We fit out server cabinets for data halls in North America, and each cabinet needs an upright power strip at the back that also shows its load.
We want our own monitored rack power distribution unit, built in our own shop.

1. Volume is 4,000 a year. Works cost is at most US$290, with cord.
2. It plugs into a 208 V three-phase L21-30 receptacle through a 3 m cord and carries 24 A a line continuously.
3. It has 18 C13 and 6 C19 outlets to IEC 60320, in three equal groups that can be told apart at a glance. Any one group can carry 16 A continuously. An overload in one group leaves the others running, and staff can reset it.
4. It hangs without tools on two keyholes 1,244.6 mm (49 in) apart, with 14.5 mm entries and 6.5 mm slots in sheet up to 1.8 mm thick.
5. Space is 60 mm wide, 75 mm deep over everything that stands out, and 1,700 mm long with the cord entry.
6. One person lifts it: 8 kg at most, with cord.
7. It shows the load of each line and group, and reports it over Ethernet. The readout stays on when a group trips. Single outlets need no metering or switching. RJ45 ports serve a serial console, two sensors and a second unit, and there is a USB port.
8. A technician can replace the controller with a screwdriver while the outlets stay live, with no live part in a finger's reach.
9. It withstands a 100 N push and a 60 N pull on a plug, a 156 N pull on the cord and a 250 N push on the end of the case.
10. It works in cabinet air of 10 to 60 °C.
11. Resistance from the plug's earth pin to any outer metal is at most 0.1 ohm.
12. We are a sheet-metal and electrical assembly shop. Our moulding presses take pieces up to 300 mm long, and hand wiring is our bottleneck.

## Design

**Three lines into three banks**

Full load is √3 × 208 V × 24 A = 8.6 kVA. Every load sits between two lines, so the cord needs three line cores and an earth, and the plug's neutral pin stays unused. Each outlet group, or bank, takes a different pair of lines. With equal loads a bank carries 24 / √3 = 13.9 A.

One bank alone may carry 16 A. All three at 16 A would draw 27.7 A a line, which is over the limit, so users have to watch the line readings.

**Staggered rows set the width**

A bank holds a breaker, a six-way C13 block and a C19 at each end of the block. It takes 336 mm of length. Three banks, the 147 mm controller, a 146 mm shelf for its supply and meter, and a 94 mm inlet tray add up to about 1,395 mm. With the gaps between them the body is 1,490 mm long.

A straight row of C13s would make a narrower strip, but plugs about 24 mm apart would stand flank to flank. I shift alternate outlets by 16.8 mm across the strip, so part of each plug's flank stays free for fingers. The staggered outlet bodies span 48.6 mm. Two 1.5 mm walls and 0.4 mm of play bring the width to 52 mm.

Separate C13 bodies would need steel between them, and at this pitch there is none. Six therefore share one moulding in one opening. The same mould runs in black, grey and white, which also tells the banks apart.

The controller sits near the middle between the two hanging points, so its display moves only about 100 mm when the strip hangs the other way up.

**A steel channel, open at the back**

An extruded aluminium tube would need every opening milled, and its closed back would hide the wiring from the assembler. A punched and folded steel channel suits the shop and leaves the back open until the end. The channel is 1.5 mm thick and its cover 1.2 mm. They weigh about 2.2 and 1.05 kg. Using 2 mm for both would add about 1.4 kg and use up the mass allowance.

The C13 blocks and the controller cut right through the front, so I count only the side walls for bending there. A 100 N push at the middle bank gives 100 × 917 × 328 / 1,245 = 24 N m. The two 49.5 mm high walls, less their screw holes, have a section modulus of about 750 mm³. The stress is about 32 MPa, which is low against the 140 MPa design yield of DC01 steel.

**Copper rails replace the outlet wiring**

Wiring 24 outlets one by one means at least 72 wire ends inside a narrow case. Three tinned copper rails a bank need only nine push-on connectors for all 24 outlets. The 72 socket contacts are riveted and soldered to their rails flat on the bench.

A line rail is 5.4 × 1.2 mm, so 16 A gives 2.5 A/mm². Beside a 1.5 mm rivet hole it is 16 / (3.9 × 1.2) = 3.4 A/mm². Neighbouring rails lie 2.8 mm apart. A ribbed polycarbonate cover holds each set against the outlets and takes the push of a plug. One cover for the whole strip would exceed the 300 mm press limit, so each bank has its own, 265 mm long.

**Breakers for hot air**

A thermal breaker trips at a lower current in 60 °C air. I use two-pole hydraulic-magnetic breakers of 20 A, which respond to current. A guard over one end of the flat rocker keeps it from being knocked off.

**Metering ahead of the breakers**

Six current transformers cover three lines and three banks. One for each outlet would mean 24, for readings that nobody asked for. The meter and the 5 V supply are fed through 1 A fuses ahead of the breakers, so the display survives a trip.

**A controller that comes out live**

The controller is fed 5 V only and switches no outlet. It slides into a galvanised steel bay with 0.3 mm of play a side and meets a floating ten-way connector. Two captive screws hold it. A peg enters a hole at one end of the bay. If the controller is turned round, the peg holds it 5 mm proud, before its screws can catch.

The bay's floor separates the hand from the mains. The slots left at its corners are about 5 mm wide at most.

**Hanging, cord and earth**

Two turned steel buttons with 13 mm heads and 6.3 mm necks fit the keyholes. A bought clamping gland grips the 16 mm cord in a 2 mm inlet plate. Four M3 screws hold the plate's foot and an M5 screw holds its lip. At the other end, the end plate's ears bear on the channel walls over about 55 mm², so a 250 N push gives about 5 MPa.

The cord's earth core goes straight to a stud in the channel. Each bank's earth rail and the rear cover have their own leads to further studs. Serrated screws bite into bare countersinks.

**What the processes ask for**

- Sheet parts are punched and folded. Drawn collars give the thin sheet enough thread, and earth points are masked from the powder coat. The channel's four wide seats are routed after folding, so both bends are whole in the press brake.
- Mouldings need draft and even walls. The outlet moulds need side slides.
- Contacts come from a progressive die, with bend radii of twice the thickness.
- Rails are pierced and blanked from one strip thickness, then their tabs are bent.
- Breakers, transformers, terminal blocks, supply, gland, cord, display and jacks are bought, and their fixings set the cut-outs.

**Order of assembly**

1. Press nuts, studs and standoffs into the sheet parts.
2. Fit the outlets from the front.
3. Add the riveted rails from behind, one at a time and in sight, then the rail cover and connectors.
4. Fit breakers, labels, the loaded shelf and the bay.
5. Load the inlet tray, wire it, put it in from behind and fit its M5 earth screw.
6. Bond and close the rear cover, fit the end plate, then drive the foot screws of both plates through the cover.
7. Push in the controller, calibrate and test.

**Check against the brief**

- **Cost:** not costed; quotes for 4,000 a year have to be set against US$290 before release. One mould for each outlet type in all three colours, the rails, bank-level metering and folded steel all serve it.
- **Supply, 24 A a line:** the plug allows it, as 80% of 30 A is 24 A. Whether the cord's 10 AWG cores may carry it in 60 °C air isn't shown. Their derated current has to be worked out, and thicker cores chosen if it falls short, with a gland and splice clamps to fit, as the present clamps take only 6 mm²; heating to be tested.
- **Outlets and groups:** met in layout, with 18 C13 and 6 C19 in three banks, each with its own colour and breaker. The rails carry 16 A at 3.4 A/mm² or less; the heating of contacts, tabs and wires is to be tested, and so are the outlets to IEC 60320.
- **Keyholes:** met. The buttons stand 1,244.6 mm apart, and their 13 mm heads pass the 14.5 mm entries. The neck has 0.2 mm of play in the slot's width and in the thickest sheet.
- **Size:** met. It is 52 mm wide and 1,525 mm long with the gland. It is 64 mm deep from button heads to a tripped rocker. The limits are 60, 1,700 and 75 mm.
- **Mass:** about 7 kg by estimate; to be weighed.
- **Readout and ports:** met in layout, with five RJ45 jacks and a USB socket; accuracy to be tested.
- **Live swap:** the slots are met in layout; to be confirmed with a test finger. The meter board must also isolate the controller's ten leads from the mains, and that circuit isn't in the model yet.
- **Plug push:** the channel sees about 32 MPa; the outlets and rail covers are to be tested.
- **Case end:** the far end is strong enough. Its ears bear at about 5 MPa, and the plate, taken as a flat beam between them, bends at 250 × 50 / 4 / 33 mm³ = 95 MPa, also below 140 MPa. The cord end, where screws take the push, is to be tested. An upward push or cord pull is missed, because above about 70 N it lifts the strip off its keyholes.
- **Plug pull:** a C19's four snap arms bear on 12 mm² in all, so 60 N gives 5 MPa. To be tested, as are a C13 block on its two side screws and the gland at 156 N.
- **Air at 60 °C:** to be tested. About 25 W of loss over 0.31 m² of case suggests a rise near 10 K.
- **Earth:** to be measured. The cord's core accounts for about 0.01 ohm. The twelve breaker screws are still plain ones and need serrations and bare countersinks too.

Three weak spots remain. Nothing latches the buttons in their keyholes, so an upward push or cord pull greater than the strip's weight, about 70 N, can unhook it. Before release the strip needs a catch, freed by hand, that holds it in its keyholes against the 250 N push. Its place and its release are still to be worked out: it has to reach into the keyhole's entry above a button, whichever end of the strip is up, and the rack's sheet lies against the back, where no hand gets in. The model doesn't have this catch yet. The outlets have no catch for locking cords, so only contact friction holds a plug. The gland is the only seal, so the strip belongs in dry rooms.

design.py (build123d, millimetres) builds the pieces and their assembly, and ends with product, the parts list, where each made piece names the folder of its shop programs. Its other words: bodies: what moves as one, the first standing still; joins: how the copies of a body hold; joints: a tree, each at 0 in the pose drawn; after: joints that move first; holds_by: the pair that keeps a setting, or hand, or load; cables: drawn only; order: each copy with the way it comes from, and how far; show: about six seconds of the product at work; stands: false if it is held, hung or bolted down; mounted: what a wall, door or bench holds; comes_out: pulls right out; yearly: how many are made in a year; spec: the ratings, loads, sizes and flows of such a product; tools: tool points with their payload. Part 1 of 2:

FILE: design.py
"""Vertical monitored rack PDU: 208 V three-phase, 24 A, three banks of six C13 and two C19."""
from collections import namedtuple

from build123d import *


# Case. x runs from the cord end, heights count from its back.
LENGTH, WIDTH, FACE = 1490, 52, 53
WALL = 1.5  # front channel
END_T = 2  # end plates
SHEET = 1.2  # all other sheet
INNER = WIDTH - 2 * WALL - 0.4  # width of all that sits in the channel, with room for the coat
NOTCH_L, NOTCH = 147, 3.5  # seats of the C13 blocks and the controller, right through the bends
SEAT_L = NOTCH_L + 0.6
CSK_D, COVER_SCREW_Z = 5.6, 10
CSK_HOLE, COLLAR_H, COVER_H = 3.6, 1.2, 15  # holes (ISO 273 coarse) and drawn collars for M3, the cover's flanges
COVER_SCREW_X = [LENGTH / 2 + 235.5 * i for i in range(-3, 4)]
BUTTON_X = [65, 65 + 1244.6]  # tool-less rack keyholes, 49 in apart
SIDE_HOLE_STEP, SIDE_HOLE_Z = 24, 20  # M4 holes for hanging it by its side
BUTTON_D, BUTTON_H, BUTTON_NECK, NECK_H = 13, 5, 6.3, 2  # for keyhole slots from 6.5 wide, in sheet to 1.8
END_W, END_LIP_W = 43, 47  # end plates: widths of the foot, which passes between the cover's collars, and of the lip
END_WAIST, END_EAR = (45.6, 6), (15.5, 46)  # their width between the cover's flanges and where it begins; heights of the ears
EAR_NOTCH = (END_T + 0.3, END_EAR[1] - END_EAR[0] + 1)  # the far plate's ears bear on the channel's walls in these
End = namedtuple("End", "foot lip gap ears screws")
INLET_END = End(94, 28, 0.2, INNER - 0.6, [(x, y) for x in (12, 62) for y in (-15, 15)])
FAR_END = End(20, 13, 0.6, WIDTH - 1.2, [(12, -15), (12, 15)])
FILM, LABEL_L, LABEL_W, LABEL_HOLE = 0.25, 71, 45, 6.4
LINER_L, LINER_W = 110, 43

# Inlet
GLAND_D, GLAND_Z, GLAND_AF, GLAND_L = 25, FACE / 2, 30, 35
CORD_D, CORD_OUT, CORD_IN = 16, 56, 12  # the rest of its 3 m and its plug are left undrawn
EARTH_SCREW = (19, -14)
LUG_L, LUG_T, LUG_TUBE, TOOTH_T, NUT_H = 18.25, 1.7, 5.5, 0.6, 4.7
CT_W, CT_L, CT_AXIS, CT_LUG, CT_LUG_T = 14, 10, 9.5, 9.5, 2  # current transformer
LINES = (-1, 1, 0)  # L1, L2 and L3 across the tray
LINE_CT = [(47, (CT_W + 0.5) * i) for i in LINES]
SPLICE_X, SPLICE_L, SPLICE_H, FUSE_H, SPACER_H = 81, 23, 13.5, 10, 10  # splice block below the side holes, fuse block above them
POLE, CLAMP_Y, CLAMP_D = 13, 3.2, 4.6  # both have two clamps at each end of a pole

# Banks. Places count from the middle of a C13 block, heights from the face.
BANK_X = [321, 982, 1353]
BREAKER_X = [x - 187 for x in BANK_X]
BREAKER_SCREWS = [(x, y) for x in (-22, 22) for y in (-9.5, 9.5)]
BREAKER_L, BREAKER_W, BREAKER_H, BREAKER_TAB = 51, 38, 33, (17, 9.5, -36)
ROCKER_L, ROCKER_W, ROCKER_Y, ROCKER_PIVOT, ROCKER_SWING = 35.5, 20, -9.5, (-1, 0), 15
Core = namedtuple("Core", "w l cut r pitch offset slot seat turn partition")
C13 = Core(15.8, 23, 4.5, 2.5, 14, 4, (4.8, 2.5), 2.5, 0, [(-8, 3.5), (8, 3.5)])  # IEC 60320 sheet F, for pins 4 x 2
C19 = Core(20, 28, 0, 3, 13, 8, (2.5, 6.6), 4, 90, [(-10, 2.2), (-2.3, 2.2), (-1, 3.5), (1, 3.5), (2.3, 4.8), (10, 4.8)])  # IEC 60320 sheet J, for pins 2 x 6
PROUD, GROOVE, GROOVE_END = 3, 2.8, 0.4  # the groove is that much wider at a core's ends: 29 x 21 at a C13's floor
GROOVE_DEPTH, SKIN, PARTITION, TOP, DRAFT = 20, 1.2, 1.1, 1.5, 0.5
RAIL_Z = PROUD - GROOVE_DEPTH - TOP  # top of the rails, against the outlets' floors
C13_PITCH, C13_STAGGER, C13_Y, C19_X = 48, 22.4, 8.4, 101.3
NEAR_X = [C13_PITCH * i - C13_STAGGER / 2 for i in (-1, 0, 1)]
C13_AT = [Pos(x, -C13_Y) for x in NEAR_X] + [Pos(-x, C13_Y) * Rot(Z=180) for x in NEAR_X]
C19_AT = [Pos(-C19_X, 0) * Rot(Z=180), Pos(C19_X, 0)]
C19_FLANGE, C19_SHIFT = (40, 43), 2  # the flange stands off the core
C19_HOLE = (37, 37.2)
ARM_Y, ARM_W, ARM_T, BARB, BRIDGE_T = 5, 6, 1.2, 0.5, 2.5  # snap arms
BLOCK_SCREW_X, BLOCK_SCREW_Z = 2, -7.5
SPRUE_SPOT = 3.6  # the drill that takes the sprue's stub off below the earth rail's seat
BOSS_D, PILOT = 6, 2.4  # for 2.9 tapping screws
BLOCK_BOSSES = [(s * (x - 1), s * 19) for x in NEAR_X[::2] for s in (-1, 1)]
C19_BOSS_X = 16.8
RAIL_T, RAIL_R, LANE = 1.2, (3.5, 1), 7  # radii of outer and inner corners
Rail = namedtuple("Rail", "lane plain tagged end")  # its lane, the edge without and the edge with the tab, and its far end
LINE_RAIL = Rail(-1, -4.9, -10.3, C19_X - 1)  # 6.5 mm2 for 16 A, 4.7 beside a rivet
EARTH_RAIL = Rail(0, -2.1, 2.1, C19_X + 7)
TAG_X, TAG_W, TAG_OUT, TAG_L, TAG_HOLE = 108, 9.5, 3, 17, (2, 5.5)  # IEC 61210 tab 9.5 x 1.2, with the hole that its receptacle locks in
RECEPTACLE, BARREL_D = (12, 5, 12), 6
Lyre = namedtuple("Lyre", "w t foot knees throat eye")
C13_LYRE, C19_LYRE = Lyre(5, 0.6, 5.3, [], 0.6, 5.2), Lyre(4.8, 0.8, 8.4, [(3.3, 6)], 0.7, 0)  # socket contacts for 10 and 16 A
LYRE_H, THROAT_Z, FLARE = 15.8, 13.5, 0.9  # a pin 2 thick spreads the throat
RIVET_D, RIVET_HOLE, RIVET_HEAD, EYE_W, EYE_NECK = 1.4, 1.5, (2.45, 0.84), 4.2, 1.7
CARRIER_X, CARRIER_W, CARRIER_T, CARRIER_RIB = (-143, 122), 45, 3.5, (226, 2.2, 8)  # rail cover
BANK_CT = (-137, LINE_RAIL.tagged - TAG_OUT)
C19_SCREWS = [(s * (C19_X + C19_BOSS_X), 0) for s in (-1, 1)]

# Earth studs, their z pointing inward and their x along the lug. In the far wall: the cord's, each bank's and the cover's
STUD_L, BANK_STUD_X, STUD_Z = 10, -150, 42
WALL_STUDS = [Pos(40, WIDTH / 2, 36) * Rot(X=90)] + [
    Pos(x, WIDTH / 2, STUD_Z) * Rot(X=90) * Rot(Z=-90) for x in [*(at + BANK_STUD_X for at in BANK_X), BREAKER_X[2] - 42]]
COVER_STUD = Pos(1040, 15)

# Shelf and bay but for their screws
FLOOR_Z, DECK_SCREW_Z = 15.3, 23.5
SHELF_X, SHELF_L, SHELF_H, SHELF_SCREW_X, POST_H = 449.5, 145.5, 13, (528, 578), 10
PCB, SUPPLY_X, SUPPLY_SIZE, METER_X, METER_SIZE = 1.6, 479.5, (55, 35, 20), 551, (84, 43)
SUPPLY_HOLES = [(x, y) for x in (-24, 24) for y in (-14, 14)]
METER_HOLES = [(x, y) for x in (-38, 38) for y in (-17.5, 17.5)]
MAINS_PITCH = 7.92
METER_PLUGS = {"mains": (-36.5, 0), "lines": (-8, 17.5), "banks": (-8, -17.5), "5 V": (38, 8), "bay": (37, -5)}
BAY_L, BAY_TAB_Z, BAY_SCREW_X = 126, FACE - 8, (617, 732)
SOCKET_HOLE, SOCKET_SCREW_Y = (8, 18), 13

# Controller. Places count from the middle of its face.
CONTROL_X, CAPTIVE_X = 669.5, 68.5
CAPTIVE_PITCH, CAPTIVE_TURNS, PULL = 0.5, 7, 40
CASE_L, CASE_W, PLATE, BACK_T = 123, 45.6, 2, 2.5
PEG_AT, PEG_L, PEG_HOLE = (69.2, 12), 5, 4.8  # keys the controller: turned round, it stands that far proud
FIELD = (128.5, 45.5)
WINDOW_AT, WINDOW, WINDOW_T = (-31, -4.3), (36, 20.5), 0.5
KEYS, KEY_D, KEY_TRAVEL = [(-41.7 + 12.5 * i, 15.4) for i in range(3)], 8.4, 0.25
LAMP_AT, LAMP_D, RESET_AT = (-7, -3), 3, (-7, -17)
JACK_SIZE, JACK_X, JACK_Y = (16, 17.4, 16.5), (7, 28, 44.6), (11, -7)
JACK_PEGS, JACK_PEG_D = [(s * 5.715, 1.75) for s in (-1, 1)], 3.45
JACK_LAMP, JACK_LAMPS = (3.2, 2.4, 1.5), [(s * 5.4, 6.2) for s in (-1, 1)]
SERIAL_AT, USB_AT = Pos(JACK_X[0], JACK_Y[0]), Pos(JACK_X[0], -9.5)
(LINK_AT, NET_AT), SENSOR_AT = [[Pos(x, JACK_Y[0]), Pos(x, JACK_Y[1]) * Rot(Z=180)] for x in JACK_X[1:]]
BOARD_SIZE, BOARD_Z = (119, 41.6), -JACK_SIZE[2] - PCB
BOARD_HOLES = [(x, y) for x in (-56, 56) for y in (-17, 17)] + [(-6, 17), (JACK_X[0], -17)]
BACK_Z, RESET_TUBE_Z, HEADER_X, HEADER_SIZE = BOARD_Z - 3, -12, -54.5, (8, 19, 10)

UP, DOWN = (Align.CENTER, Align.CENTER, Align.MIN), (Align.CENTER, Align.CENTER, Align.MAX)
FLIP = Rot(Y=180)


def on_sides(xs, z, y=WIDTH / 2, shift=0):
    """Places on both sides of the case, their z pointing outward."""
    return [Pos(x - s * shift, s * y, z) * Rot(X=-90 * s) for x in xs for s in (-1, 1)]


def bent(points, t, r=None):
    """Section of a strip, t thick, bent along a middle line with inner radius r."""
    with BuildSketch() as section:
        with BuildLine():
            FilletPolyline(*points, radius=(r or t) + t / 2)
        trace(line_width=t)
    return section.sketch


def u_line(width, height, t):
    """Middle line of a U that stands on its web."""
    return [(t / 2 - width / 2, height), (t / 2 - width / 2, t / 2), (width / 2 - t / 2, t / 2), (width / 2 - t / 2, height)]


def drafted(outline, start, end, angle=DRAFT):
    """A moulded prism that narrows from one height to another."""
    with BuildPart() as prism:
        with BuildSketch():
            add(outline)
        extrude(amount=abs(end - start), taper=angle)
        if end < start:
            mirror(about=Plane.XY, mode=Mode.REPLACE)
    return Pos(Z=start) * prism.part


def disc(d):
    return Face(Wire.make_circle(d / 2))


def panel(length, width, r):
    with BuildSketch() as outline:
        RectangleRounded(length, width, r)
    return outline.sketch


def rounded(corners):
    """An outline from its (x, y, radius) corners."""
    with BuildSketch() as outline:
        with BuildLine():
            FilletPolyline(*[corner[:2] for corner in corners], radius=[corner[2] for corner in corners], close=True)
        make_face()
    return outline.sketch


def mirrored(half):
    """An outline from its lower half, given from left to right."""
    return half + [(x, -y) for x, y in half[::-1]]


def collars(places, t, d=3):
    """Drawn and tapped collars; each place lies on the face that stays flat, z pointing away from the collar."""
    with Locations(*places):
        Cylinder((d + t) / 2, t + COLLAR_H, align=DOWN)
        Cylinder(d / 2, t + COLLAR_H, align=DOWN, mode=Mode.SUBTRACT)


# ---------------------------------------------------------------- sheet metal
COVER_SCREWS = on_sides(COVER_SCREW_X, COVER_SCREW_Z)
BLOCK_SCREWS = on_sides(BANK_X, FACE + BLOCK_SCREW_Z, shift=BLOCK_SCREW_X)
DECK_SCREWS = on_sides(SHELF_SCREW_X + BAY_SCREW_X, DECK_SCREW_Z)
FACE_SCREWS = [Pos(at + x, y, FACE) for at in BREAKER_X for x, y in BREAKER_SCREWS]
FOOT_SCREWS = [Pos(x, y) * FLIP for x, y in INLET_END.screws + [(LENGTH - x, y) for x, y in FAR_END.screws]]
SIDE_HOLES = on_sides([x + step for x in BUTTON_X for step in (0, SIDE_HOLE_STEP)], SIDE_HOLE_Z)
C19_HOLE_X = [x + s * (C19_X + C19_SHIFT) for x in BANK_X for s in (-1, 1)]
CHANNEL_LINE = [(y, FACE - z) for y, z in u_line(WIDTH, FACE, WALL)]


def make_channel():
    with BuildPart() as channel:
        with BuildSketch(Plane.YZ):
            add(bent(CHANNEL_LINE, WALL))
        extrude(amount=LENGTH)
        with BuildSketch(Plane.XY.offset(FACE)):
            with Locations(*[(x, 0) for x in BANK_X + [CONTROL_X]]):
                Rectangle(SEAT_L, WIDTH)
            with Locations(*[(x, 0) for x in C19_HOLE_X]):
                Rectangle(*C19_HOLE)
            with Locations(*[(x, ROCKER_Y) for x in BREAKER_X]):
                Rectangle(ROCKER_L, ROCKER_W)
            with Locations(EARTH_SCREW):
                Circle(5.5 / 2)
        extrude(amount=-NOTCH, mode=Mode.SUBTRACT)
        with Locations(*COVER_SCREWS, *BLOCK_SCREWS, *DECK_SCREWS, *FACE_SCREWS):
            CounterSinkHole(CSK_HOLE / 2, CSK_D / 2, WALL, 90)
        collars(SIDE_HOLES, WALL, 4)
        with Locations(*WALL_STUDS):
            Hole(5 / 2, WALL)  # clinch studs M5
        with Locations((LENGTH, 0, sum(END_EAR) / 2)):
            Box(2 * EAR_NOTCH[0], WIDTH, EAR_NOTCH[1], mode=Mode.SUBTRACT)
    return channel.part


def make_rear_cover():
    with BuildPart() as cover:
        with BuildSketch(Plane.YZ):
            add(bent(u_line(INNER, COVER_H, SHEET), SHEET))
        extrude(amount=LENGTH)
        collars(on_sides(COVER_SCREW_X, COVER_SCREW_Z, INNER / 2), SHEET)
        with Locations(*FOOT_SCREWS):
            CounterSinkHole(4 / 2, CSK_D / 2, SHEET, 90)
        with Locations(*[(x, 0, SHEET) for x in BUTTON_X]):
            Hole(5.4 / 2, SHEET)  # clinch nuts M4
        with Locations(COVER_STUD):
            Hole(5 / 2, SHEET)  # clinch stud M5
    return cover.part


def end_line(end):
    low, high = SHEET + END_T / 2, FACE - WALL - end.gap - END_T / 2
    return [(end.foot, low), (END_T / 2, low), (END_T / 2, high), (end.lip, high)]


def end_steps(end):
    """(Height, half width) corners of an end plate's edge, which follows the cover and the channel."""
    widths, heights = (END_W, END_WAIST[0], end.ears, END_LIP_W), (END_WAIST[1], *END_EAR)
    return [(z, -width / 2) for i, z in enumerate(heights) for width in widths[i:i + 2]]


def end_bracket(end):
    """Closes an end of the channel: its foot lies on the cover, its lip under the face."""
    with BuildPart() as bracket:
        with BuildSketch(Plane.XZ):
            add(bent(end_line(end), END_T))
        extrude(amount=WIDTH / 2, both=True)
        with BuildSketch(Plane.ZY):
            Polygon(*mirrored([(0, -END_W / 2), *end_steps(end), (FACE, -END_LIP_W / 2)]), align=None)
        extrude(amount=end.foot + end.lip, both=True, mode=Mode.INTERSECT)
        collars([Pos(x, y, SHEET) * FLIP for x, y in end.screws], END_T)
    return bracket.part


def make_end_plate():
    return end_bracket(FAR_END)


TRAY_Z, LIP_Z = SHEET + END_T, FACE - WALL - INLET_END.gap - END_T
CT_STUDS = [(x - CT_LUG, y) for x, y in LINE_CT]
SPLICE_STUDS = [(SPLICE_X, s * POLE / 2) for s in (-1, 1)]
TRAY_HOLES = {3: CT_STUDS + SPLICE_STUDS, 10: [(BUTTON_X[0], 0)]}  # by diameter


def make_inlet_plate():
    with BuildPart() as plate:
        add(end_bracket(INLET_END))
        with Locations(Pos(0, 0, GLAND_Z) * Rot(Y=-90)):
            Hole(GLAND_D / 2 + 0.2, END_T)
        with Locations((*EARTH_SCREW, LIP_Z + END_T)):
            Hole(6.4 / 2, END_T)  # clinch nut M5
        for d, places in TRAY_HOLES.items():
            with Locations(*[(x, y, TRAY_Z) for x, y in places]):
                Hole(d / 2, END_T)
    return plate.part


POSTS = [(at + x, y) for at, holes in ((SUPPLY_X, SUPPLY_HOLES), (METER_X, METER_HOLES)) for x, y in holes]


def make_shelf():
    with BuildPart() as shelf:
        with BuildSketch(Plane.YZ):
            add(bent(u_line(INNER, SHELF_H, SHEET), SHEET))
        extrude(amount=SHELF_L)
        collars(on_sides([x - SHELF_X for x in SHELF_SCREW_X], DECK_SCREW_Z - FLOOR_Z, INNER / 2), SHEET)
        with Locations(*[(x - SHELF_X, y, SHEET) for x, y in POSTS]):
            Hole(4.2 / 2, SHEET)  # clinch standoffs M3
    return shelf.part


BAY_H, BAY_SIDE_L, BAY_END_W, BAY_WING = BAY_TAB_Z - FLOOR_Z, BAY_L - 6, 39, (136, 3.5)
BAY_LINE = [(-NOTCH_L / 2, BAY_H - SHEET / 2), *[(x, min(z, BAY_H - SHEET / 2)) for x, z in u_line(BAY_L, BAY_H, SHEET)], (NOTCH_L / 2, BAY_H - SHEET / 2)]


def make_bay():
    with BuildPart() as bay:
        with BuildSketch(Plane.XZ):  # floor, end walls and the tabs for the captive screws
            add(bent(BAY_LINE, SHEET))
        extrude(amount=BAY_END_W / 2, both=True)
        with BuildSketch(Plane.YZ):  # the side walls guide the controller
            add(bent(u_line(INNER, BAY_H, SHEET), SHEET))
        extrude(amount=BAY_SIDE_L / 2, both=True)
        with Locations(*[(0, s * (INNER - SHEET) / 2, BAY_WING[1]) for s in (-1, 1)]):
            Box(BAY_WING[0], SHEET, BAY_H - BAY_WING[1], align=UP)
        collars(on_sides([x - CONTROL_X for x in BAY_SCREW_X], DECK_SCREW_Z - FLOOR_Z, INNER / 2), SHEET)
        collars([Pos(s * CAPTIVE_X, 0, BAY_H) for s in (-1, 1)], SHEET)
        collars([Pos(HEADER_X, s * SOCKET_SCREW_Y, SHEET) for s in (-1, 1)], SHEET)
        with Locations((HEADER_X, 0)):
            Box(*SOCKET_HOLE, SHEET, align=UP, mode=Mode.SUBTRACT)
        with Locations((*PEG_AT, BAY_H)):
            Hole(PEG_HOLE / 2, SHEET)
    return bay.part


def make_button():
    with BuildPart() as button:
        Cylinder(BUTTON_NECK / 2, BUTTON_H, align=UP)
        with Locations((0, 0, BUTTON_H)):
            Cylinder(BUTTON_D / 2, BUTTON_H - NECK_H, align=DOWN)
        chamfer(button.faces().sort_by(Axis.Z)[-1].edges(), 0.5)
        with Locations((0, 0, BUTTON_H)):
            CounterSinkHole(4.5 / 2, 9 / 2, BUTTON_H, 90)
    return button.part


# ---------------------------------------------------------------- films
def make_label():
    with BuildPart() as label:
        with BuildSketch():
            RectangleRounded(LABEL_L, LABEL_W, 3)
            with Locations((0, ROCKER_Y)):
                Rectangle(ROCKER_L, ROCKER_W, mode=Mode.SUBTRACT)
                SlotCenterToCenter(2 * BREAKER_SCREWS[-1][0], LABEL_HOLE, mode=Mode.SUBTRACT)  # no webs to the near screws
            with Locations(*BREAKER_SCREWS[1::2]):
                Circle(LABEL_HOLE / 2, mode=Mode.SUBTRACT)
        extrude(amount=FILM)
    return label.part


def make_liner():  # under a breaker's and the rails' tabs
    with BuildPart() as liner:
        with BuildSketch():
            RectangleRounded(LINER_L, LINER_W, 3)
        extrude(amount=FILM)
    return liner.part


def make_window():
    with BuildPart() as window:
        with BuildSketch():
            RectangleRounded(*WINDOW, 1)
        extrude(amount=WINDOW_T)
    return window.part


# ---------------------------------------------------------------- outlets
def core_outline(core, grow=0, ends=0):
    """An outlet's core seen from the face, its earth side toward +x."""
    with BuildSketch() as outline:
        Rectangle(core.w, core.l + 2 * ends)
        if core.cut:
            chamfer(outline.vertices().group_by(Axis.X)[-1], core.cut + ends)
        fillet(outline.vertices(), core.r)
        if grow:
            offset(amount=grow)
    return outline.sketch


def pins(core):
    """Line, earth, line."""
    return [(-core.offset / 2, -core.pitch / 2), (core.offset / 2, 0), (-core.offset / 2, core.pitch / 2)]


def outlet_cup(core):
    return drafted(core_outline(core, GROOVE + SKIN, GROOVE_END), PROUD - TOP, RAIL_Z)


def outlet_groove(core):
    """Room for the plug's shroud."""
    floor = PROUD - GROOVE_DEPTH
    return drafted(core_outline(core, GROOVE, GROOVE_END), PROUD, floor) - drafted(core_outline(core), floor, PROUD)


def partitions(core):
    """The walls between earth and line, clear of the pins and the opened leaves."""
    with BuildSketch() as walls:
        with BuildLine():
            Polyline(*core.partition)
            offset(amount=PARTITION / 2, kind=Kind.INTERSECTION)
        make_face()
        mirror(about=Plane.XZ)
    return walls.sketch


def outlet_hollows(core):
    """The groove, three chambers for the contacts and three slots with lead-ins."""
    with BuildPart() as hollows:
        with BuildSketch(Plane.XY.offset(RAIL_Z)):
            add(core_outline(core, -SKIN))
            add(partitions(core), mode=Mode.SUBTRACT)
        extrude(amount=GROOVE_DEPTH, taper=DRAFT)
        with Locations(*[(x, y, PROUD) for x, y in pins(core)]):
            Box(*core.slot, TOP, align=DOWN)
            add(drafted(panel(core.slot[0] + 0.6, core.slot[1] + 0.6, 0.5), 0, -0.4, 40))
        add(outlet_groove(core))
    return hollows.part


def screw_boss(d, start, end):
    return drafted(disc(d + 0.4), start, end)


def sprue_spot():
    """What the drill's 118 degree point leaves."""
    with BuildPart() as spot:
        with Locations((0, 0, RAIL_Z)):
            Cone(SPRUE_SPOT / 2, 0, 0.3 * SPRUE_SPOT, align=UP)
    return spot.part

BLOCK_LUGS = on_sides([0], BLOCK_SCREW_Z, INNER / 2, BLOCK_SCREW_X)

def make_c13_block():
    with BuildPart() as block:
        add(drafted(panel(NOTCH_L, WIDTH, 1.5), -NOTCH, PROUD, 1))
        add(drafted(panel(NOTCH_L - 6, WIDTH - 5, 1), -NOTCH, PROUD - TOP, 1), mode=Mode.SUBTRACT)
        with Locations(*C13_AT):
            add(outlet_cup(C13))
        with GridLocations(C13_PITCH, 0, 3, 1):  # webs where two cups meet
            add(drafted(disc(4), PROUD - TOP, RAIL_Z))
        add(sprue_spot(), mode=Mode.SUBTRACT)
        with Locations(*[(s * (BLOCK_SCREW_X - 1), -s * (INNER / 2 - 2)) for s in (-1, 1)]):  # lugs for the side screws
            add(drafted(panel(10, 4, 0.5), PROUD - TOP, BLOCK_SCREW_Z - 4))
        with Locations(*BLOCK_LUGS):
            Hole(4 / 2, 4.5)  # heat-set inserts M3
        with Locations(*BLOCK_BOSSES):
            add(screw_boss(BOSS_D, PROUD - TOP, RAIL_Z))
            add(drafted(disc(PILOT), RAIL_Z, PROUD - TOP), mode=Mode.SUBTRACT)
        with Locations(*C13_AT):
            add(outlet_hollows(C13), mode=Mode.SUBTRACT)
    return block.part


def arm_gap():
    return drafted(panel(2 * C19_FLANGE[0], 2 * ARM_Y, 1), RAIL_Z, 0)


def make_c19_outlet():
    edge, catch = C19_HOLE[0] / 2 - 0.1, -WALL - 0.4
    with BuildPart() as outlet:
        with BuildSketch(Plane.XZ.shift_origin((C19_SHIFT, 0, 0))):  # two pairs of snap arms on bridges
            Polygon((0, RAIL_Z), (edge, RAIL_Z), (edge, catch - 5), (edge + BARB + 0.1, catch - 0.6), (edge + BARB + 0.1, catch), (edge, catch),
                    (edge, -1), (edge - ARM_T, -1), (edge - ARM_T, RAIL_Z + BRIDGE_T), (0, RAIL_Z + BRIDGE_T), align=None)
            mirror(about=Plane.YZ)
        extrude(amount=ARM_Y + ARM_W, both=True)
        add(arm_gap(), mode=Mode.SUBTRACT)
        add(outlet_cup(C19))
        with Locations((C19_SHIFT, 0)):
            add(drafted(panel(*C19_FLANGE, 1.5), 0, PROUD, 1))
        with Locations((C19_BOSS_X, 0)):
            add(screw_boss(BOSS_D, 0, RAIL_Z))
            with Locations((-BOSS_D / 2, 0)):
                add(drafted(panel(4, 3, 0.5), 0, RAIL_Z))
            add(drafted(disc(PILOT), RAIL_Z, 0), mode=Mode.SUBTRACT)
        add(outlet_hollows(C19), mode=Mode.SUBTRACT)
    return outlet.part


def lyre_line(lyre):
    throat = (lyre.throat + lyre.t) / 2
    leaf = [(lyre.foot / 2, lyre.t / 2), *lyre.knees, (throat, THROAT_Z), (throat + FLARE, LYRE_H)]
    return [(-y, z) for y, z in leaf[::-1]] + leaf


def eye_line(lyre):
    """One edge of the eye that carries the rivet where the foot is too narrow for it."""
    near, far, y, corner = lyre.eye - EYE_W / 2, lyre.eye + EYE_W / 2, -EYE_W / 2, 1.2
    return [(lyre.w / 2, -EYE_NECK / 2), (near, -EYE_NECK / 2), (near, y), (far - corner, y), (far, y + corner)]


def contact(lyre):
    with BuildPart() as leaves:
        with BuildSketch(Plane.YZ):
            add(bent(lyre_line(lyre), lyre.t, 2 * lyre.t))
        extrude(amount=lyre.w / 2, both=True)
        if lyre.eye:
            with BuildSketch():
                Polygon(*mirrored(eye_line(lyre)), align=None)
            extrude(amount=lyre.t)
        with Locations((lyre.eye, 0, lyre.t)):
            Hole(RIVET_HOLE / 2, lyre.t)
    return leaves.part


def make_c13_contact():
    return contact(C13_LYRE)


def make_c19_contact():
    return contact(C19_LYRE)


def contact_places(core, outlets, lanes=(-1, 0, 1)):
    """Rail by rail, a contact under each outlet's pin."""
    return [Pos(0, lane * LANE, RAIL_Z) * at * Rot(Z=0 if lane else 180) * Pos(-core.seat, 0) * Rot(Z=core.turn) for lane in lanes for at in outlets]


def rivet_spots(*lanes):
    return [tuple((place * Pos(lyre.eye, 0)).position)[:2] for core, outlets, lyre in ((C13, C13_AT, C13_LYRE), (C19, C19_AT, C19_LYRE))
            for place in contact_places(core, outlets, lanes)]


def rail_edge(y, other):
    """Corners of an edge that runs y beside the earth pins: it winds under both rows, between the C19s."""
    stops, corners = [(-C19_X + C19.seat, 0), *sorted((p.position.X, p.position.Y) for p in C13_AT), (C19_X - C19.seat, 0)], []
    for (x0, y0), (x1, y1) in zip(stops, stops[1:]):
        x = (x0 + x1) / 2 + y * (-1 if y1 > y0 else 1)
        first, second = RAIL_R[::-1] if (y1 > y0) == (y > other) else RAIL_R
        corners += [(x, y0 + y, first), (x, y1 + y, second)]
    return corners


def tag_place(bar):
    """Where the tab leaves the rail's edge, its y pointing away from the rail."""
    return Pos(-TAG_X, bar.tagged) * Rot(Z=0 if bar.tagged > 0 else 180)


def rail_corners(bar, reach):
    """A rail's outline, with that much of its tab lying flat."""
    start, root, tip, r = -TAG_X - TAG_W / 2, -TAG_X + TAG_W / 2, (tag_place(bar) * Pos(0, reach)).position.Y, RAIL_R[1]
    return [(start, bar.plain, r), *rail_edge(bar.plain, bar.tagged), (bar.end, bar.plain, r), (bar.end, bar.tagged, r),
            *rail_edge(bar.tagged, bar.plain)[::-1], (root, bar.tagged, r), (root, tip, r), (start, tip, r)]


TAG_LINE = [(0, -RAIL_T / 2), (TAG_OUT, -RAIL_T / 2), (TAG_OUT, -TAG_L)]


def make_tag():
    with BuildPart() as tag:
        with BuildSketch(Plane.YZ):
            add(bent(TAG_LINE, RAIL_T))
        extrude(amount=TAG_W / 2, both=True)
        fillet(tag.faces().sort_by(Axis.Z)[0].edges().filter_by(Axis.Y), RAIL_R[1])
        with Locations(Pos(0, TAG_OUT, TAG_HOLE[1] - TAG_L) * Rot(X=90)):
            Hole(TAG_HOLE[0] / 2, RAIL_T)
    return tag.part


def rail(bar):
    with BuildPart() as strip:
        with BuildSketch():
            add(rounded(rail_corners(bar, TAG_OUT)))
            with Locations(tag_place(bar) * Pos(0, RAIL_R[1])):
                Rectangle(TAG_W, TAG_OUT, align=(Align.CENTER, Align.MIN), mode=Mode.SUBTRACT)
            with Locations(*rivet_spots(bar.lane)):
                Circle(RIVET_HOLE / 2, mode=Mode.SUBTRACT)
        extrude(amount=-RAIL_T, dir=(0, 0, 1))
        add(tag_place(bar) * make_tag())
    return strip.part


def make_line_rail():
    return rail(LINE_RAIL)


def make_earth_rail():
    return rail(EARTH_RAIL)


BANK_RAILS = [(Location(), LINE_RAIL), (Location(), EARTH_RAIL), (Rot(Z=180), LINE_RAIL)]
CT_SCREW = (BANK_CT[0] + CT_LUG, BANK_CT[1])


def make_rail_cover():
    with BuildPart() as cover:
        with Locations((sum(CARRIER_X) / 2, 0)):
            add(drafted(panel(CARRIER_X[1] - CARRIER_X[0], CARRIER_W, 3), 0, -CARRIER_T, 1))
        add(drafted(panel(*CARRIER_RIB[:2], 0.5), -CARRIER_T, -CARRIER_T - CARRIER_RIB[2], 1))  # takes a plug's push to the screws
        with BuildSketch():  # grooves
            for turn, bar in BANK_RAILS:
                add(turn * rounded(rail_corners(bar, TAG_OUT)))
            offset(amount=0.15)
        extrude(amount=-RAIL_T, dir=(0, 0, 1), mode=Mode.SUBTRACT)
        with Locations(*[turn * tag_place(bar) * Pos(0, TAG_OUT - 0.5) for turn, bar in BANK_RAILS]):  # slots for the tabs
            add(drafted(panel(TAG_W + 0.6, RAIL_T + 1.8, 0.3), 0, -CARRIER_T), mode=Mode.SUBTRACT)
        with Locations(*rivet_spots(-1, 0, 1)):
            Hole(RIVET_HEAD[0] / 2 + 0.3, RAIL_T + RIVET_HEAD[1] + 0.15)
        with Locations(*BLOCK_BOSSES, *C19_SCREWS):
            Hole(3.2 / 2, CARRIER_T)
        with Locations(CT_SCREW):
            add(screw_boss(BOSS_D, 0, 5))
            add(drafted(disc(PILOT), 5, -CARRIER_T), mode=Mode.SUBTRACT)
    return cover.part


# ---------------------------------------------------------------- controller
CAPTIVES = [(s * CAPTIVE_X, 0) for s in (-1, 1)]
CAPTIVE_L = FACE - BAY_TAB_Z


def make_bezel():
    with BuildPart() as bezel:
        add(drafted(panel(NOTCH_L, WIDTH, 0.5), -NOTCH, 0, 1))
        fillet(bezel.faces().sort_by(Axis.Z)[-1].edges().filter_by(Axis.X), 0.4)
        add(drafted(panel(NOTCH_L - 3, WIDTH - 3, 0.5), -NOTCH, -PLATE, 1), mode=Mode.SUBTRACT)
        add(drafted(panel(CASE_L, CASE_W, 2), -PLATE, BACK_Z))  # the case that slides in the bay
        add(drafted(panel(CASE_L - 2.6, CASE_W - 2.6, 1), BACK_Z, -PLATE), mode=Mode.SUBTRACT)
        with Locations(*BOARD_HOLES):
            add(screw_boss(4.6, -PLATE, BOARD_Z + PCB))
            add(drafted(disc(1.8), BOARD_Z + PCB, -PLATE), mode=Mode.SUBTRACT)
        with Locations(*CAPTIVES):
            add(screw_boss(8.6, -PLATE, -CAPTIVE_L))
            CounterBoreHole(5.92 / 2, 7.2 / 2, 0.8, CAPTIVE_L)
        with Locations(PEG_AT):
            add(screw_boss(3.6, -PLATE, -CAPTIVE_L - PEG_L))
            add(drafted(disc(1.6), -CAPTIVE_L - PEG_L, -PLATE), mode=Mode.SUBTRACT)
        with Locations(RESET_AT):  # a tube leads the pin to the reset switch
            add(screw_boss(4, -PLATE, RESET_TUBE_Z))
            add(drafted(disc(1.8), RESET_TUBE_Z, -PLATE), mode=Mode.SUBTRACT)
        with BuildSketch():  # sunk field
            RectangleRounded(*FIELD, 1)
        extrude(amount=-0.2, mode=Mode.SUBTRACT)
        with BuildSketch():  # seats of the window and round the USB socket
            with Locations(WINDOW_AT):
                RectangleRounded(WINDOW[0] + 0.4, WINDOW[1] + 0.4, 1)
            with Locations((JACK_X[0], JACK_Y[1])):
                Rectangle(JACK_SIZE[0] + 0.4, JACK_SIZE[1] + 1.2)
        extrude(amount=-0.2 - WINDOW_T, mode=Mode.SUBTRACT)
        with BuildSketch():
            with Locations(WINDOW_AT):
                RectangleRounded(WINDOW[0] - 4, WINDOW[1] - 4, 1)
            with Locations(SERIAL_AT):
                Rectangle(JACK_SIZE[0] + 0.4, JACK_SIZE[1] + 0.4)
            with Locations(LINK_AT, NET_AT, *SENSOR_AT):
                Rectangle(JACK_SIZE[0] + 0.6, JACK_SIZE[1] + 0.6)
            with Locations(USB_AT):
                Rectangle(14.2, 6.8)
            with Locations(*KEYS):
                Circle(KEY_D / 2 + 0.4)
            with Locations(LAMP_AT):
                Circle(LAMP_D / 2 - 0.04)
            with Locations(RESET_AT):
                Circle(0.8)
        extrude(amount=-PLATE, mode=Mode.SUBTRACT)
    return bezel.part


def make_controller_back():
    with BuildPart() as back:
        add(drafted(panel(CASE_L - 0.4, CASE_W - 0.4, 2.5), 0, -BACK_T, 1))
        chamfer(back.faces().sort_by(Axis.Z)[0].edges(), 2)  # to find the bay
        with Locations(*BOARD_HOLES):
            add(screw_boss(4.6, 0, BOARD_Z - BACK_Z))
            add(drafted(disc(2.6), BOARD_Z - BACK_Z, -BACK_T), mode=Mode.SUBTRACT)
        with Locations((HEADER_X, 0)):
            Box(HEADER_SIZE[0] + 0.8, HEADER_SIZE[1] + 0.8, BACK_T, align=DOWN, mode=Mode.SUBTRACT)
    return back.part


KEY_H, KEY_RIM, STEM_D, STEM_H = 4.6, 10.2, 3.5, 16


def make_key_cap():
    with BuildPart() as cap:
        add(drafted(disc(KEY_D), 0, KEY_H, 1))
        fillet(cap.faces().sort_by(Axis.Z)[-1].edges(), 0.5)
        Cylinder(KEY_RIM / 2, 1, align=UP)  # keeps it under the bezel
        Cylinder(STEM_D / 2 - 0.04, KEY_H - TOP, align=UP, mode=Mode.SUBTRACT)
    return cap.part


def bare_board(size, holes, d):
    with BuildPart() as board:
        with BuildSketch():
            RectangleRounded(*size, 1)
            with Locations(*holes):
                Circle(d / 2, mode=Mode.SUBTRACT)
        extrude(amount=PCB)
    return board.part


def make_controller_board():
    with BuildPart() as board:
        add(bare_board(BOARD_SIZE, BOARD_HOLES, 2.7))
        with Locations(SERIAL_AT, LINK_AT, NET_AT, *SENSOR_AT), Locations(*JACK_PEGS):
            Hole(JACK_PEG_D / 2, PCB)
        with BuildSketch():  # for the USB socket's legs
            with Locations(USB_AT), Locations(Pos(0, 2.4) * Rot(Z=90), Pos(-6.55, -1.8), Pos(6.55, -1.8)):
                SlotOverall(2.3, 1.3, rotation=90)
        extrude(amount=PCB, mode=Mode.SUBTRACT)
    return board.part


def make_meter_board():
    return bare_board(METER_SIZE, METER_HOLES, 3.2)


# ---------------------------------------------------------------- bought units
def make_breaker():
    """Two poles; z = 0 lies against the panel."""
    top = WALL + 2
    with BuildPart() as breaker:
        Box(BREAKER_L, BREAKER_W, BREAKER_H, align=DOWN)
        with Locations((0, ROCKER_Y, -1)):
            Box(ROCKER_L - 0.5, ROCKER_W - 0.5, top + 1, align=UP)
        with BuildSketch(Plane.XZ.offset(-ROCKER_Y)):  # the rocker's well; its left end lies under the guard
            Polygon((-16, top - 1), (-16, -4), (15.5, -4), (15.5, top), (-7, top), (-7, top - 1), align=None)
        extrude(amount=8, both=True, mode=Mode.SUBTRACT)
        with Locations((-11, ROCKER_Y, top)):  # slot for a screwdriver, to switch it off
            Box(2, 6, 1, align=DOWN, mode=Mode.SUBTRACT)
        with Locations(*BREAKER_SCREWS):
            Hole(3 / 2, 6.5)
        with BuildSketch(Plane.XZ):  # line and load tabs
            x, y, z = BREAKER_TAB
            add(bent([(x - 9, -BREAKER_H), (x - 9, z), (x + 2, z)], 0.8))
            mirror(about=Plane.YZ)
        tabs = extrude(amount=6.3 / 2, both=True, mode=Mode.PRIVATE)
        with Locations((0, -y), (0, y)):
            add(tabs)
    return breaker.part


def make_rocker():
    """Flush when on; its right end rises when it trips."""
    top = WALL + 2
    with BuildPart() as rocker:
        with BuildSketch(Plane.XZ):
            Polygon((-15, top - 1), (-15, -0.4), (-3, -3), (13, -3), (14.5, top), (-1, top), (-6.5, top - 1), align=None)
        extrude(amount=7.8, both=True)
    return rocker.part


def hexagon(flats, start, end):
    with BuildPart() as nut:
        with BuildSketch(Plane.XY.offset(start)):
            RegularPolygon(flats / 2, 6, major_radius=False)
        extrude(amount=end - start)
    return nut.part


def turned(*profile):
    """A round part from its (radius, height) corners."""
    with BuildPart() as part:
        with BuildSketch(Plane.XZ):
            Polygon(*profile, align=None)
        revolve(axis=Axis.Z)
    return part.part


def ring(outer, inner, start, end):
    return turned((inner / 2, start), (outer / 2, start), (outer / 2, end), (inner / 2, end))


def make_gland():
    with BuildPart() as gland:
        add(hexagon(GLAND_AF, 0, 6))
        add(ring(GLAND_D, CORD_D, -9, 20))
        add(hexagon(GLAND_AF, 12, 27))
        with Locations((0, 0, 12)):
            Cylinder(GLAND_AF / 2 - 0.2, GLAND_L - 12, align=UP)
        fillet(gland.faces().sort_by(Axis.Z)[-1].edges(), 5.5)
        Cylinder(CORD_D / 2 + 0.3, 2 * GLAND_L, mode=Mode.SUBTRACT)
        add(ring(CORD_D + 2, CORD_D - 0.8, 22, 30))  # the claws, closed on the jacket
    return gland.part


def nut(flats, d, h):
    return hexagon(flats, 0, h) - Cylinder(d / 2, 2 * h)


def rod(d, start, end):
    return turned((0, start), (d / 2, start), (d / 2, end), (0, end))


def screw(d, length, head, h, sunk=False):
    """Pan or countersunk head with a cross recess; the shank points to -z."""
    top = 0 if sunk else h
    with BuildPart() as part:
        if sunk:
            add(turned((0, 0), (head / 2, 0), (head / 2 - h, -h), (0, -h)))
        else:
            Cylinder(head / 2, h, align=UP)
            fillet(part.faces().sort_by(Axis.Z)[-1].edges(), h / 2)
        Cylinder(d / 2, length, align=DOWN)
        with PolarLocations(0, 2, angular_range=180), Locations((0, 0, top)):
            Box(head / 2, d / 5, d / 3, align=DOWN, mode=Mode.SUBTRACT)
    return part.part


def clinch_nut(d, shank, body, h):
    return turned((d / 2, -0.9), (shank / 2, -0.9), (shank / 2, 0), (body / 2, 0), (body / 2, h), (d / 2, h))


def make_lug():
    with BuildPart() as lug:
        with BuildSketch():
            Circle(9.5 / 2)
            Rectangle(LUG_L, 4, align=(Align.MIN, Align.CENTER))
            Circle(5.3 / 2, mode=Mode.SUBTRACT)
        extrude(amount=LUG_T)
        with BuildSketch(Plane.YZ.offset(LUG_L)):
            with Locations((0, LUG_TUBE / 2)):
                Circle(LUG_TUBE / 2)
        extrude(amount=-8)
    return lug.part


def make_transformer():
    with BuildPart() as ct:
        with BuildSketch(Plane.YZ):
            Rectangle(CT_W, CT_AXIS, align=(Align.CENTER, Align.MIN))
            with Locations((0, CT_AXIS)):
                Circle(CT_W / 2)
                Circle(2.75, mode=Mode.SUBTRACT)
        extrude(amount=CT_L / 2, both=True)
        with BuildSketch():
            with Locations((-CT_LUG / 2, 0)):
                SlotCenterToCenter(CT_LUG, 7)
            with Locations((-CT_LUG, 0)):
                Circle(1.6, mode=Mode.SUBTRACT)
        extrude(amount=CT_LUG_T)
    return ct.part


def terminal_block(h):
    """Three poles, each with four spring clamps for one wire."""
    with BuildPart() as block:
        Box(SPLICE_L, 3 * POLE - 1, h, align=UP)
        with BuildSketch(Plane.YZ.offset(SPLICE_L / 2)):
            with Locations((0, h / 2)), GridLocations(POLE, 0, 3, 1), GridLocations(2 * CLAMP_Y, 0, 2, 1):
                Circle(CLAMP_D / 2)
        clamps = extrude(amount=-8, mode=Mode.SUBTRACT)
        mirror(clamps, about=Plane.YZ, mode=Mode.SUBTRACT)
        with GridLocations(0, POLE, 1, 2):
            Cylinder(3.2 / 2, h, align=UP, mode=Mode.SUBTRACT)
    return block.part


def make_fuse_block():
    with BuildPart() as block:
        add(terminal_block(FUSE_H))
        with Locations((0, 0, FUSE_H)), GridLocations(0, POLE, 1, 3):  # the fuses' carriers
            Box(SPLICE_L, 6.4, 3, align=UP)
    return block.part


def make_receptacle():
    """Its origin is the tab's tip; the wire leaves its barrel toward -x."""
    with BuildPart() as flag:
        with Locations((0, 0, -1)):
            Box(*RECEPTACLE, align=UP)
        with Locations(Pos(0, 0, -BARREL_D / 2) * Rot(Y=90)):
            Cylinder(BARREL_D / 2, RECEPTACLE[0])
        Box(TAG_W + 0.2, RAIL_T - 0.04, RECEPTACLE[2], align=UP, mode=Mode.SUBTRACT)
    return flag.part


def rivet(grip):
    head, h = RIVET_HEAD
    return turned((0, h), (head / 4, 0.7 * h), (head / 2, 0), (RIVET_D / 2, 0), (RIVET_D / 2, -grip), (head / 2, -grip), (head / 4, -grip - 0.7 * h), (0, -grip - h))


def make_supply():
    with BuildPart() as supply:
        add(bare_board(SUPPLY_SIZE[:2], SUPPLY_HOLES, 3.2))
        with Locations((5, 0, PCB)):
            Box(15, 20, SUPPLY_SIZE[2] - PCB, align=UP)  # transformer
        with Locations((-10, 7, PCB), (-10, -7, PCB)):
            Cylinder(4.5, 16, align=UP)
        with GridLocations(SUPPLY_SIZE[0] - 7, 0, 2, 1), Locations((0, 0, PCB)):
            Box(6, 12, 9, align=UP)  # mains plug at -x, 5 V at +x
    return supply.part


def make_jack(lamps=()):
    """RJ45, standing on the board, its latch toward +y."""
    top, low = JACK_SIZE[2], -4
    with BuildPart() as jack:
        Box(*JACK_SIZE, align=UP)
        with Locations((0, low, top)):
            for width, height in ((11.9, 6.8), (6.3, 8.4), (4.06, 10.6)):
                Box(width, height, 12, align=(Align.CENTER, Align.MIN, Align.MAX), mode=Mode.SUBTRACT)
        with Locations((0, low, top - 2.4)):  # behind the catch
            Box(6.3, 10.6, 9.6, align=(Align.CENTER, Align.MIN, Align.MAX), mode=Mode.SUBTRACT)
        for at in lamps:
            with Locations((*at, top)):
                Box(*JACK_LAMP, align=DOWN, mode=Mode.SUBTRACT)
    return jack.part


def make_usb_socket():
    """USB A: mouth 12.5 x 5.1."""
    top = JACK_SIZE[2] - 0.5
    with BuildPart() as usb:
        Box(13.8, 6.4, top, align=UP)
        with Locations((0, 0, top)):
            Box(12.5, 5.1, 9, align=DOWN, mode=Mode.SUBTRACT)
        with Locations((0, 1, top - 0.5)):
            Box(11.1, 1.8, 9, align=DOWN)
    return usb.part


DISPLAY_ROWS = 34  # it stands on a row of pins at each end


def make_display():
    with BuildPart() as display:
        with Locations((0, 0, JACK_SIZE[2] - PLATE - 0.3)):
            Box(WINDOW[0] + 1, WINDOW[1] + 2, 3, align=DOWN)
        with GridLocations(DISPLAY_ROWS, 0, 2, 1):
            Box(2.5, 10.2, JACK_SIZE[2] - PLATE - 1, align=UP)
    return display.part


def make_light_pipe():
    return rod(LAMP_D, -15, 0.2) + rod(LAMP_D + 1, -PLATE - 1, -PLATE)

def make_switch():
    with BuildPart() as switch:
        Box(6, 6, 3.5, align=UP)
        with Locations((0, 0, 3.5)):
            Hole(STEM_D / 2 + 0.1, 0.8 + KEY_TRAVEL)
    return switch.part

def make_header():
    """On the board's underside; its funnel takes up the socket's float."""
    with BuildPart() as header:
        Box(*HEADER_SIZE, align=DOWN)
        with Locations((0, 0, -HEADER_SIZE[2])):
            Box(5.4, 16.4, 7.5, align=UP, mode=Mode.SUBTRACT)
            add(drafted(panel(7.4, 18.4, 1.1), 0, 1, 45), mode=Mode.SUBTRACT)
    return header.part


def make_socket():
    top = FACE + BOARD_Z - 3 - FLOOR_Z - SHEET
    with BuildPart() as socket:
        Box(5.2, 16.2, top, align=UP)
        chamfer(socket.faces().sort_by(Axis.Z)[-1].edges(), 0.8)
        Box(SOCKET_HOLE[0] - 2.4, SOCKET_HOLE[1] - 2.4, 3, align=DOWN)
        with BuildSketch():
            SlotCenterToCenter(2 * SOCKET_SCREW_Y, 10, rotation=90)
            with GridLocations(0, 2 * SOCKET_SCREW_Y, 1, 2):
                Circle(3.2 / 2, mode=Mode.SUBTRACT)  # the screws clamp its two bushes, on which it floats; drawn as one
        extrude(amount=2)
    return socket.part


# ---------------------------------------------------------------- places
TRAY = Pos(Z=TRAY_Z)
INLET = Pos(0, 0, GLAND_Z) * Rot(Y=-90)
BANKS = [Pos(x, 0, FACE) for x in BANK_X]
BREAKERS = [Pos(x, 0, FACE - WALL) for x in BREAKER_X]
STUDS = WALL_STUDS + [COVER_STUD]
LUGS = [stud * Pos(Z=(WALL if stud in WALL_STUDS else SHEET) + TOOTH_T) for stud in STUDS]
RECEPTACLES = [Pos((bank * turn * tag_place(bar) * Pos(0, TAG_OUT, RAIL_Z - TAG_L)).position) for bank in BANKS for turn, bar in BANK_RAILS]
TRANSFORMERS = [TRAY * Pos(x, y) for x, y in LINE_CT] + [bank * Pos(*BANK_CT, RAIL_Z - CARRIER_T) * FLIP for bank in BANKS]
FUSE_Z = TRAY_Z + SPLICE_H + SPACER_H
DECK_Z = FLOOR_Z + POST_H
CONTROL = Pos(CONTROL_X, 0, FACE)
ON_BOARD = CONTROL * Pos(Z=BOARD_Z + PCB)
SOCKET = Pos(CONTROL_X + HEADER_X, 0, FLOOR_Z + SHEET)

if __name__ == "__main__":
    block, outlet, label, liner = make_c13_block(), make_c19_outlet(), make_label(), make_liner()
    c13_contact, c19_contact = make_c13_contact(), make_c19_contact()
    line_rail, earth_rail, rail_cover = make_line_rail(), make_earth_rail(), make_rail_cover()
    breaker, rocker, transformer, lug, button = make_breaker(), make_rocker(), make_transformer(), make_lug(), make_button()
    c13_rivet, c19_rivet, receptacle = rivet(C13_LYRE.t + RAIL_T), rivet(C19_LYRE.t + RAIL_T), make_receptacle()
    jack, lit_jack, lamp = make_jack(), make_jack(JACK_LAMPS), Pos(Z=JACK_SIZE[2]) * Box(*JACK_LAMP, align=DOWN)
    switch, key_cap, stem = make_switch(), make_key_cap(), rod(STEM_D, 2.7, STEM_H)
    sunk_screw, pan_screw, long_screw = screw(3, 6, CSK_D, 1.1, sunk=True), screw(3, 6, 5.6, 2.4), screw(3, 14, 5.6, 2.4)
    rail_screw, board_screw = screw(2.9, 9.5, 5.5, 2.4), screw(2.2, 13, 4.2, 1.8)
    button_screw, button_nut, insert = screw(4, 10, 9, 2.5, sunk=True), clinch_nut(4, 5.4, 7.9, 2), ring(4, 3, -4, 0)
    ct_stud, ct_nut, tooth = rod(3, 0, 8), nut(5.5, 3, 2.4), ring(11, 5.3, 0, TOOTH_T)
    earth_stud, earth_nut, splice_stud, spacer, post = rod(5, 0, STUD_L), nut(8, 5, NUT_H), rod(3, 0, 20), nut(5.5, 3, SPACER_H), ring(4.2, 3, 0, POST_H)
    captive = screw(3, CAPTIVE_L + 3, 5.6, 1.2, sunk=True)
    ferrule = turned((2.8, 0), (3.5, 0), (3.5, -0.8), (3, -0.8), (3, -CAPTIVE_L), (1.6, -CAPTIVE_L), (1.6, -1.2))  # without its knurl and retainer
    assembly = Compound(children=[
        Location() * make_channel(),  # Channel-1
        Location() * make_rear_cover(),  # Rear cover-1
        Location() * make_inlet_plate(),  # Inlet plate-1
        Pos(LENGTH, 0) * Rot(Z=180) * make_end_plate(),  # End plate-1
        *[place * sunk_screw for place in COVER_SCREWS],  # Cover screw
        *[place * sunk_screw for place in FOOT_SCREWS],  # Foot screw
        *[Pos(x + 22, 0, SHEET) * liner for x in BREAKER_X],  # Liner
        *[Pos(x, 0, SHEET) * button_nut for x in BUTTON_X],  # Button nut
        *[Pos(x, 0) * FLIP * button for x in BUTTON_X],  # Mounting button
        *[Pos(x, 0, -BUTTON_H) * FLIP * button_screw for x in BUTTON_X],  # Button screw
        INLET * make_gland(),  # Gland-1
        INLET * Pos(Z=-END_T) * FLIP * nut(32, GLAND_D, 6),  # Gland locknut-1
        INLET * rod(CORD_D, -CORD_IN, CORD_OUT),  # Power cord-1
        Pos(*EARTH_SCREW, LIP_Z) * FLIP * clinch_nut(5, 6.4, 8.7, 2),  # Earth screw nut-1
        Pos(*EARTH_SCREW, FACE) * tooth,  # Green washer-1
        Pos(*EARTH_SCREW, FACE + TOOTH_T) * screw(5, 8, 9.5, 3.7),  # Earth screw-1
        *[place * earth_stud for place in STUDS],  # Earth stud
        *[place * Pos(Z=-TOOTH_T) * tooth for place in LUGS],  # Toothed washer
        *[place * lug for place in LUGS],  # Earth lug
        *[place * Pos(Z=LUG_T) * earth_nut for place in LUGS],  # Earth nut
        *[place * transformer for place in TRANSFORMERS],  # Current transformer
        *[Pos(x, y, SHEET) * ct_stud for x, y in CT_STUDS],  # Transformer stud
        *[TRAY * Pos(x, y, CT_LUG_T) * ct_nut for x, y in CT_STUDS],  # Transformer nut
        *[Pos(x, y, SHEET) * splice_stud for x, y in SPLICE_STUDS],  # Splice stud
        TRAY * Pos(SPLICE_X, 0) * terminal_block(SPLICE_H),  # Splice block-1
        *[TRAY * Pos(x, y, SPLICE_H) * spacer for x, y in SPLICE_STUDS],  # Fuse standoff
        Pos(SPLICE_X, 0, FUSE_Z) * make_fuse_block(),  # Fuse block-1
        *[Pos(x, y, FUSE_Z + FUSE_H) * long_screw for x, y in SPLICE_STUDS],  # Fuse block screw
        *[place * breaker for place in BREAKERS],  # Breaker
        *[place * Pos(0, ROCKER_Y) * rocker for place in BREAKERS],  # Rocker
        *[place * sunk_screw for place in FACE_SCREWS],  # Breaker screw
        BREAKERS[0] * Pos(Z=WALL) * label,  # Black label-1
        BREAKERS[1] * Pos(Z=WALL) * label,  # Grey label-1
        BREAKERS[2] * Pos(Z=WALL) * label,  # White label-1
        BANKS[0] * block,  # Black C13 block-1
        BANKS[1] * block,  # Grey C13 block-1
        BANKS[2] * block,  # White C13 block-1
        *[BANKS[0] * place * outlet for place in C19_AT],  # Black C19 outlet
        *[BANKS[1] * place * outlet for place in C19_AT],  # Grey C19 outlet
        *[BANKS[2] * place * outlet for place in C19_AT],  # White C19 outlet
        *[bank * place * insert for bank in BANKS for place in BLOCK_LUGS],  # Block insert
        *[place * sunk_screw for place in BLOCK_SCREWS],  # Block screw
        *[bank * Pos(Z=RAIL_Z) * Rot(Z=turn) * line_rail for bank in BANKS for turn in (0, 180)],  # Line rail
        *[bank * Pos(Z=RAIL_Z) * earth_rail for bank in BANKS],  # Earth rail
        *[bank * place * c13_contact for bank in BANKS for place in contact_places(C13, C13_AT)],  # C13 contact
        *[bank * place * c19_contact for bank in BANKS for place in contact_places(C19, C19_AT)],  # C19 contact
        *[bank * place * Pos(C13_LYRE.eye, 0, C13_LYRE.t) * c13_rivet for bank in BANKS for place in contact_places(C13, C13_AT)],  # C13 rivet
        *[bank * place * Pos(C19_LYRE.eye, 0, C19_LYRE.t) * c19_rivet for bank in BANKS for place in contact_places(C19, C19_AT)],  # C19 rivet
        *[place * receptacle for place in RECEPTACLES],  # Receptacle
        *[bank * Pos(Z=RAIL_Z) * rail_cover for bank in BANKS],  # Rail cover
        *[bank * Pos(x, y, RAIL_Z - CARRIER_T) * FLIP * rail_screw for bank in BANKS for x, y in BLOCK_BOSSES + C19_SCREWS],  # Rail cover screw
        *[place * Pos(-CT_LUG, 0, CT_LUG_T) * rail_screw for place in TRANSFORMERS[3:]],  # Transformer screw
        Pos(SHELF_X, 0, FLOOR_Z) * make_shelf(),  # Shelf-1
        Pos(CONTROL_X, 0, FLOOR_Z) * make_bay(),  # Bay-1
        *[place * sunk_screw for place in DECK_SCREWS],  # Deck screw
        *[Pos(x, y, FLOOR_Z) * post for x, y in POSTS],  # Board standoff
        Pos(SUPPLY_X, 0, DECK_Z) * make_supply(),  # Power supply-1
        Pos(METER_X, 0, DECK_Z) * make_meter_board(),  # Meter board-1
        *[Pos(x, y, DECK_Z + PCB) * pan_screw for x, y in POSTS],  # Board screw
        SOCKET * make_socket(),  # Bay socket-1
        *[SOCKET * Pos(0, s * SOCKET_SCREW_Y, 2) * pan_screw for s in (-1, 1)],  # Socket screw
        CONTROL * make_bezel(),  # Bezel-1
        CONTROL * Pos(*WINDOW_AT, -0.2 - WINDOW_T) * make_window(),  # Window-1
        CONTROL * Pos(*LAMP_AT) * make_light_pipe(),  # Light pipe-1
        CONTROL * Pos(Z=BOARD_Z) * make_controller_board(),  # Controller board-1
        CONTROL * Pos(Z=BACK_Z) * make_controller_back(),  # Controller back-1
        *[CONTROL * Pos(x, y, BACK_Z - BACK_T) * FLIP * board_screw for x, y in BOARD_HOLES],  # Controller screw
        CONTROL * Pos(HEADER_X, 0, BOARD_Z) * make_header(),  # Controller header-1
        ON_BOARD * Pos(*WINDOW_AT) * make_display(),  # Display-1
        ON_BOARD * SERIAL_AT * jack,  # Serial jack-1
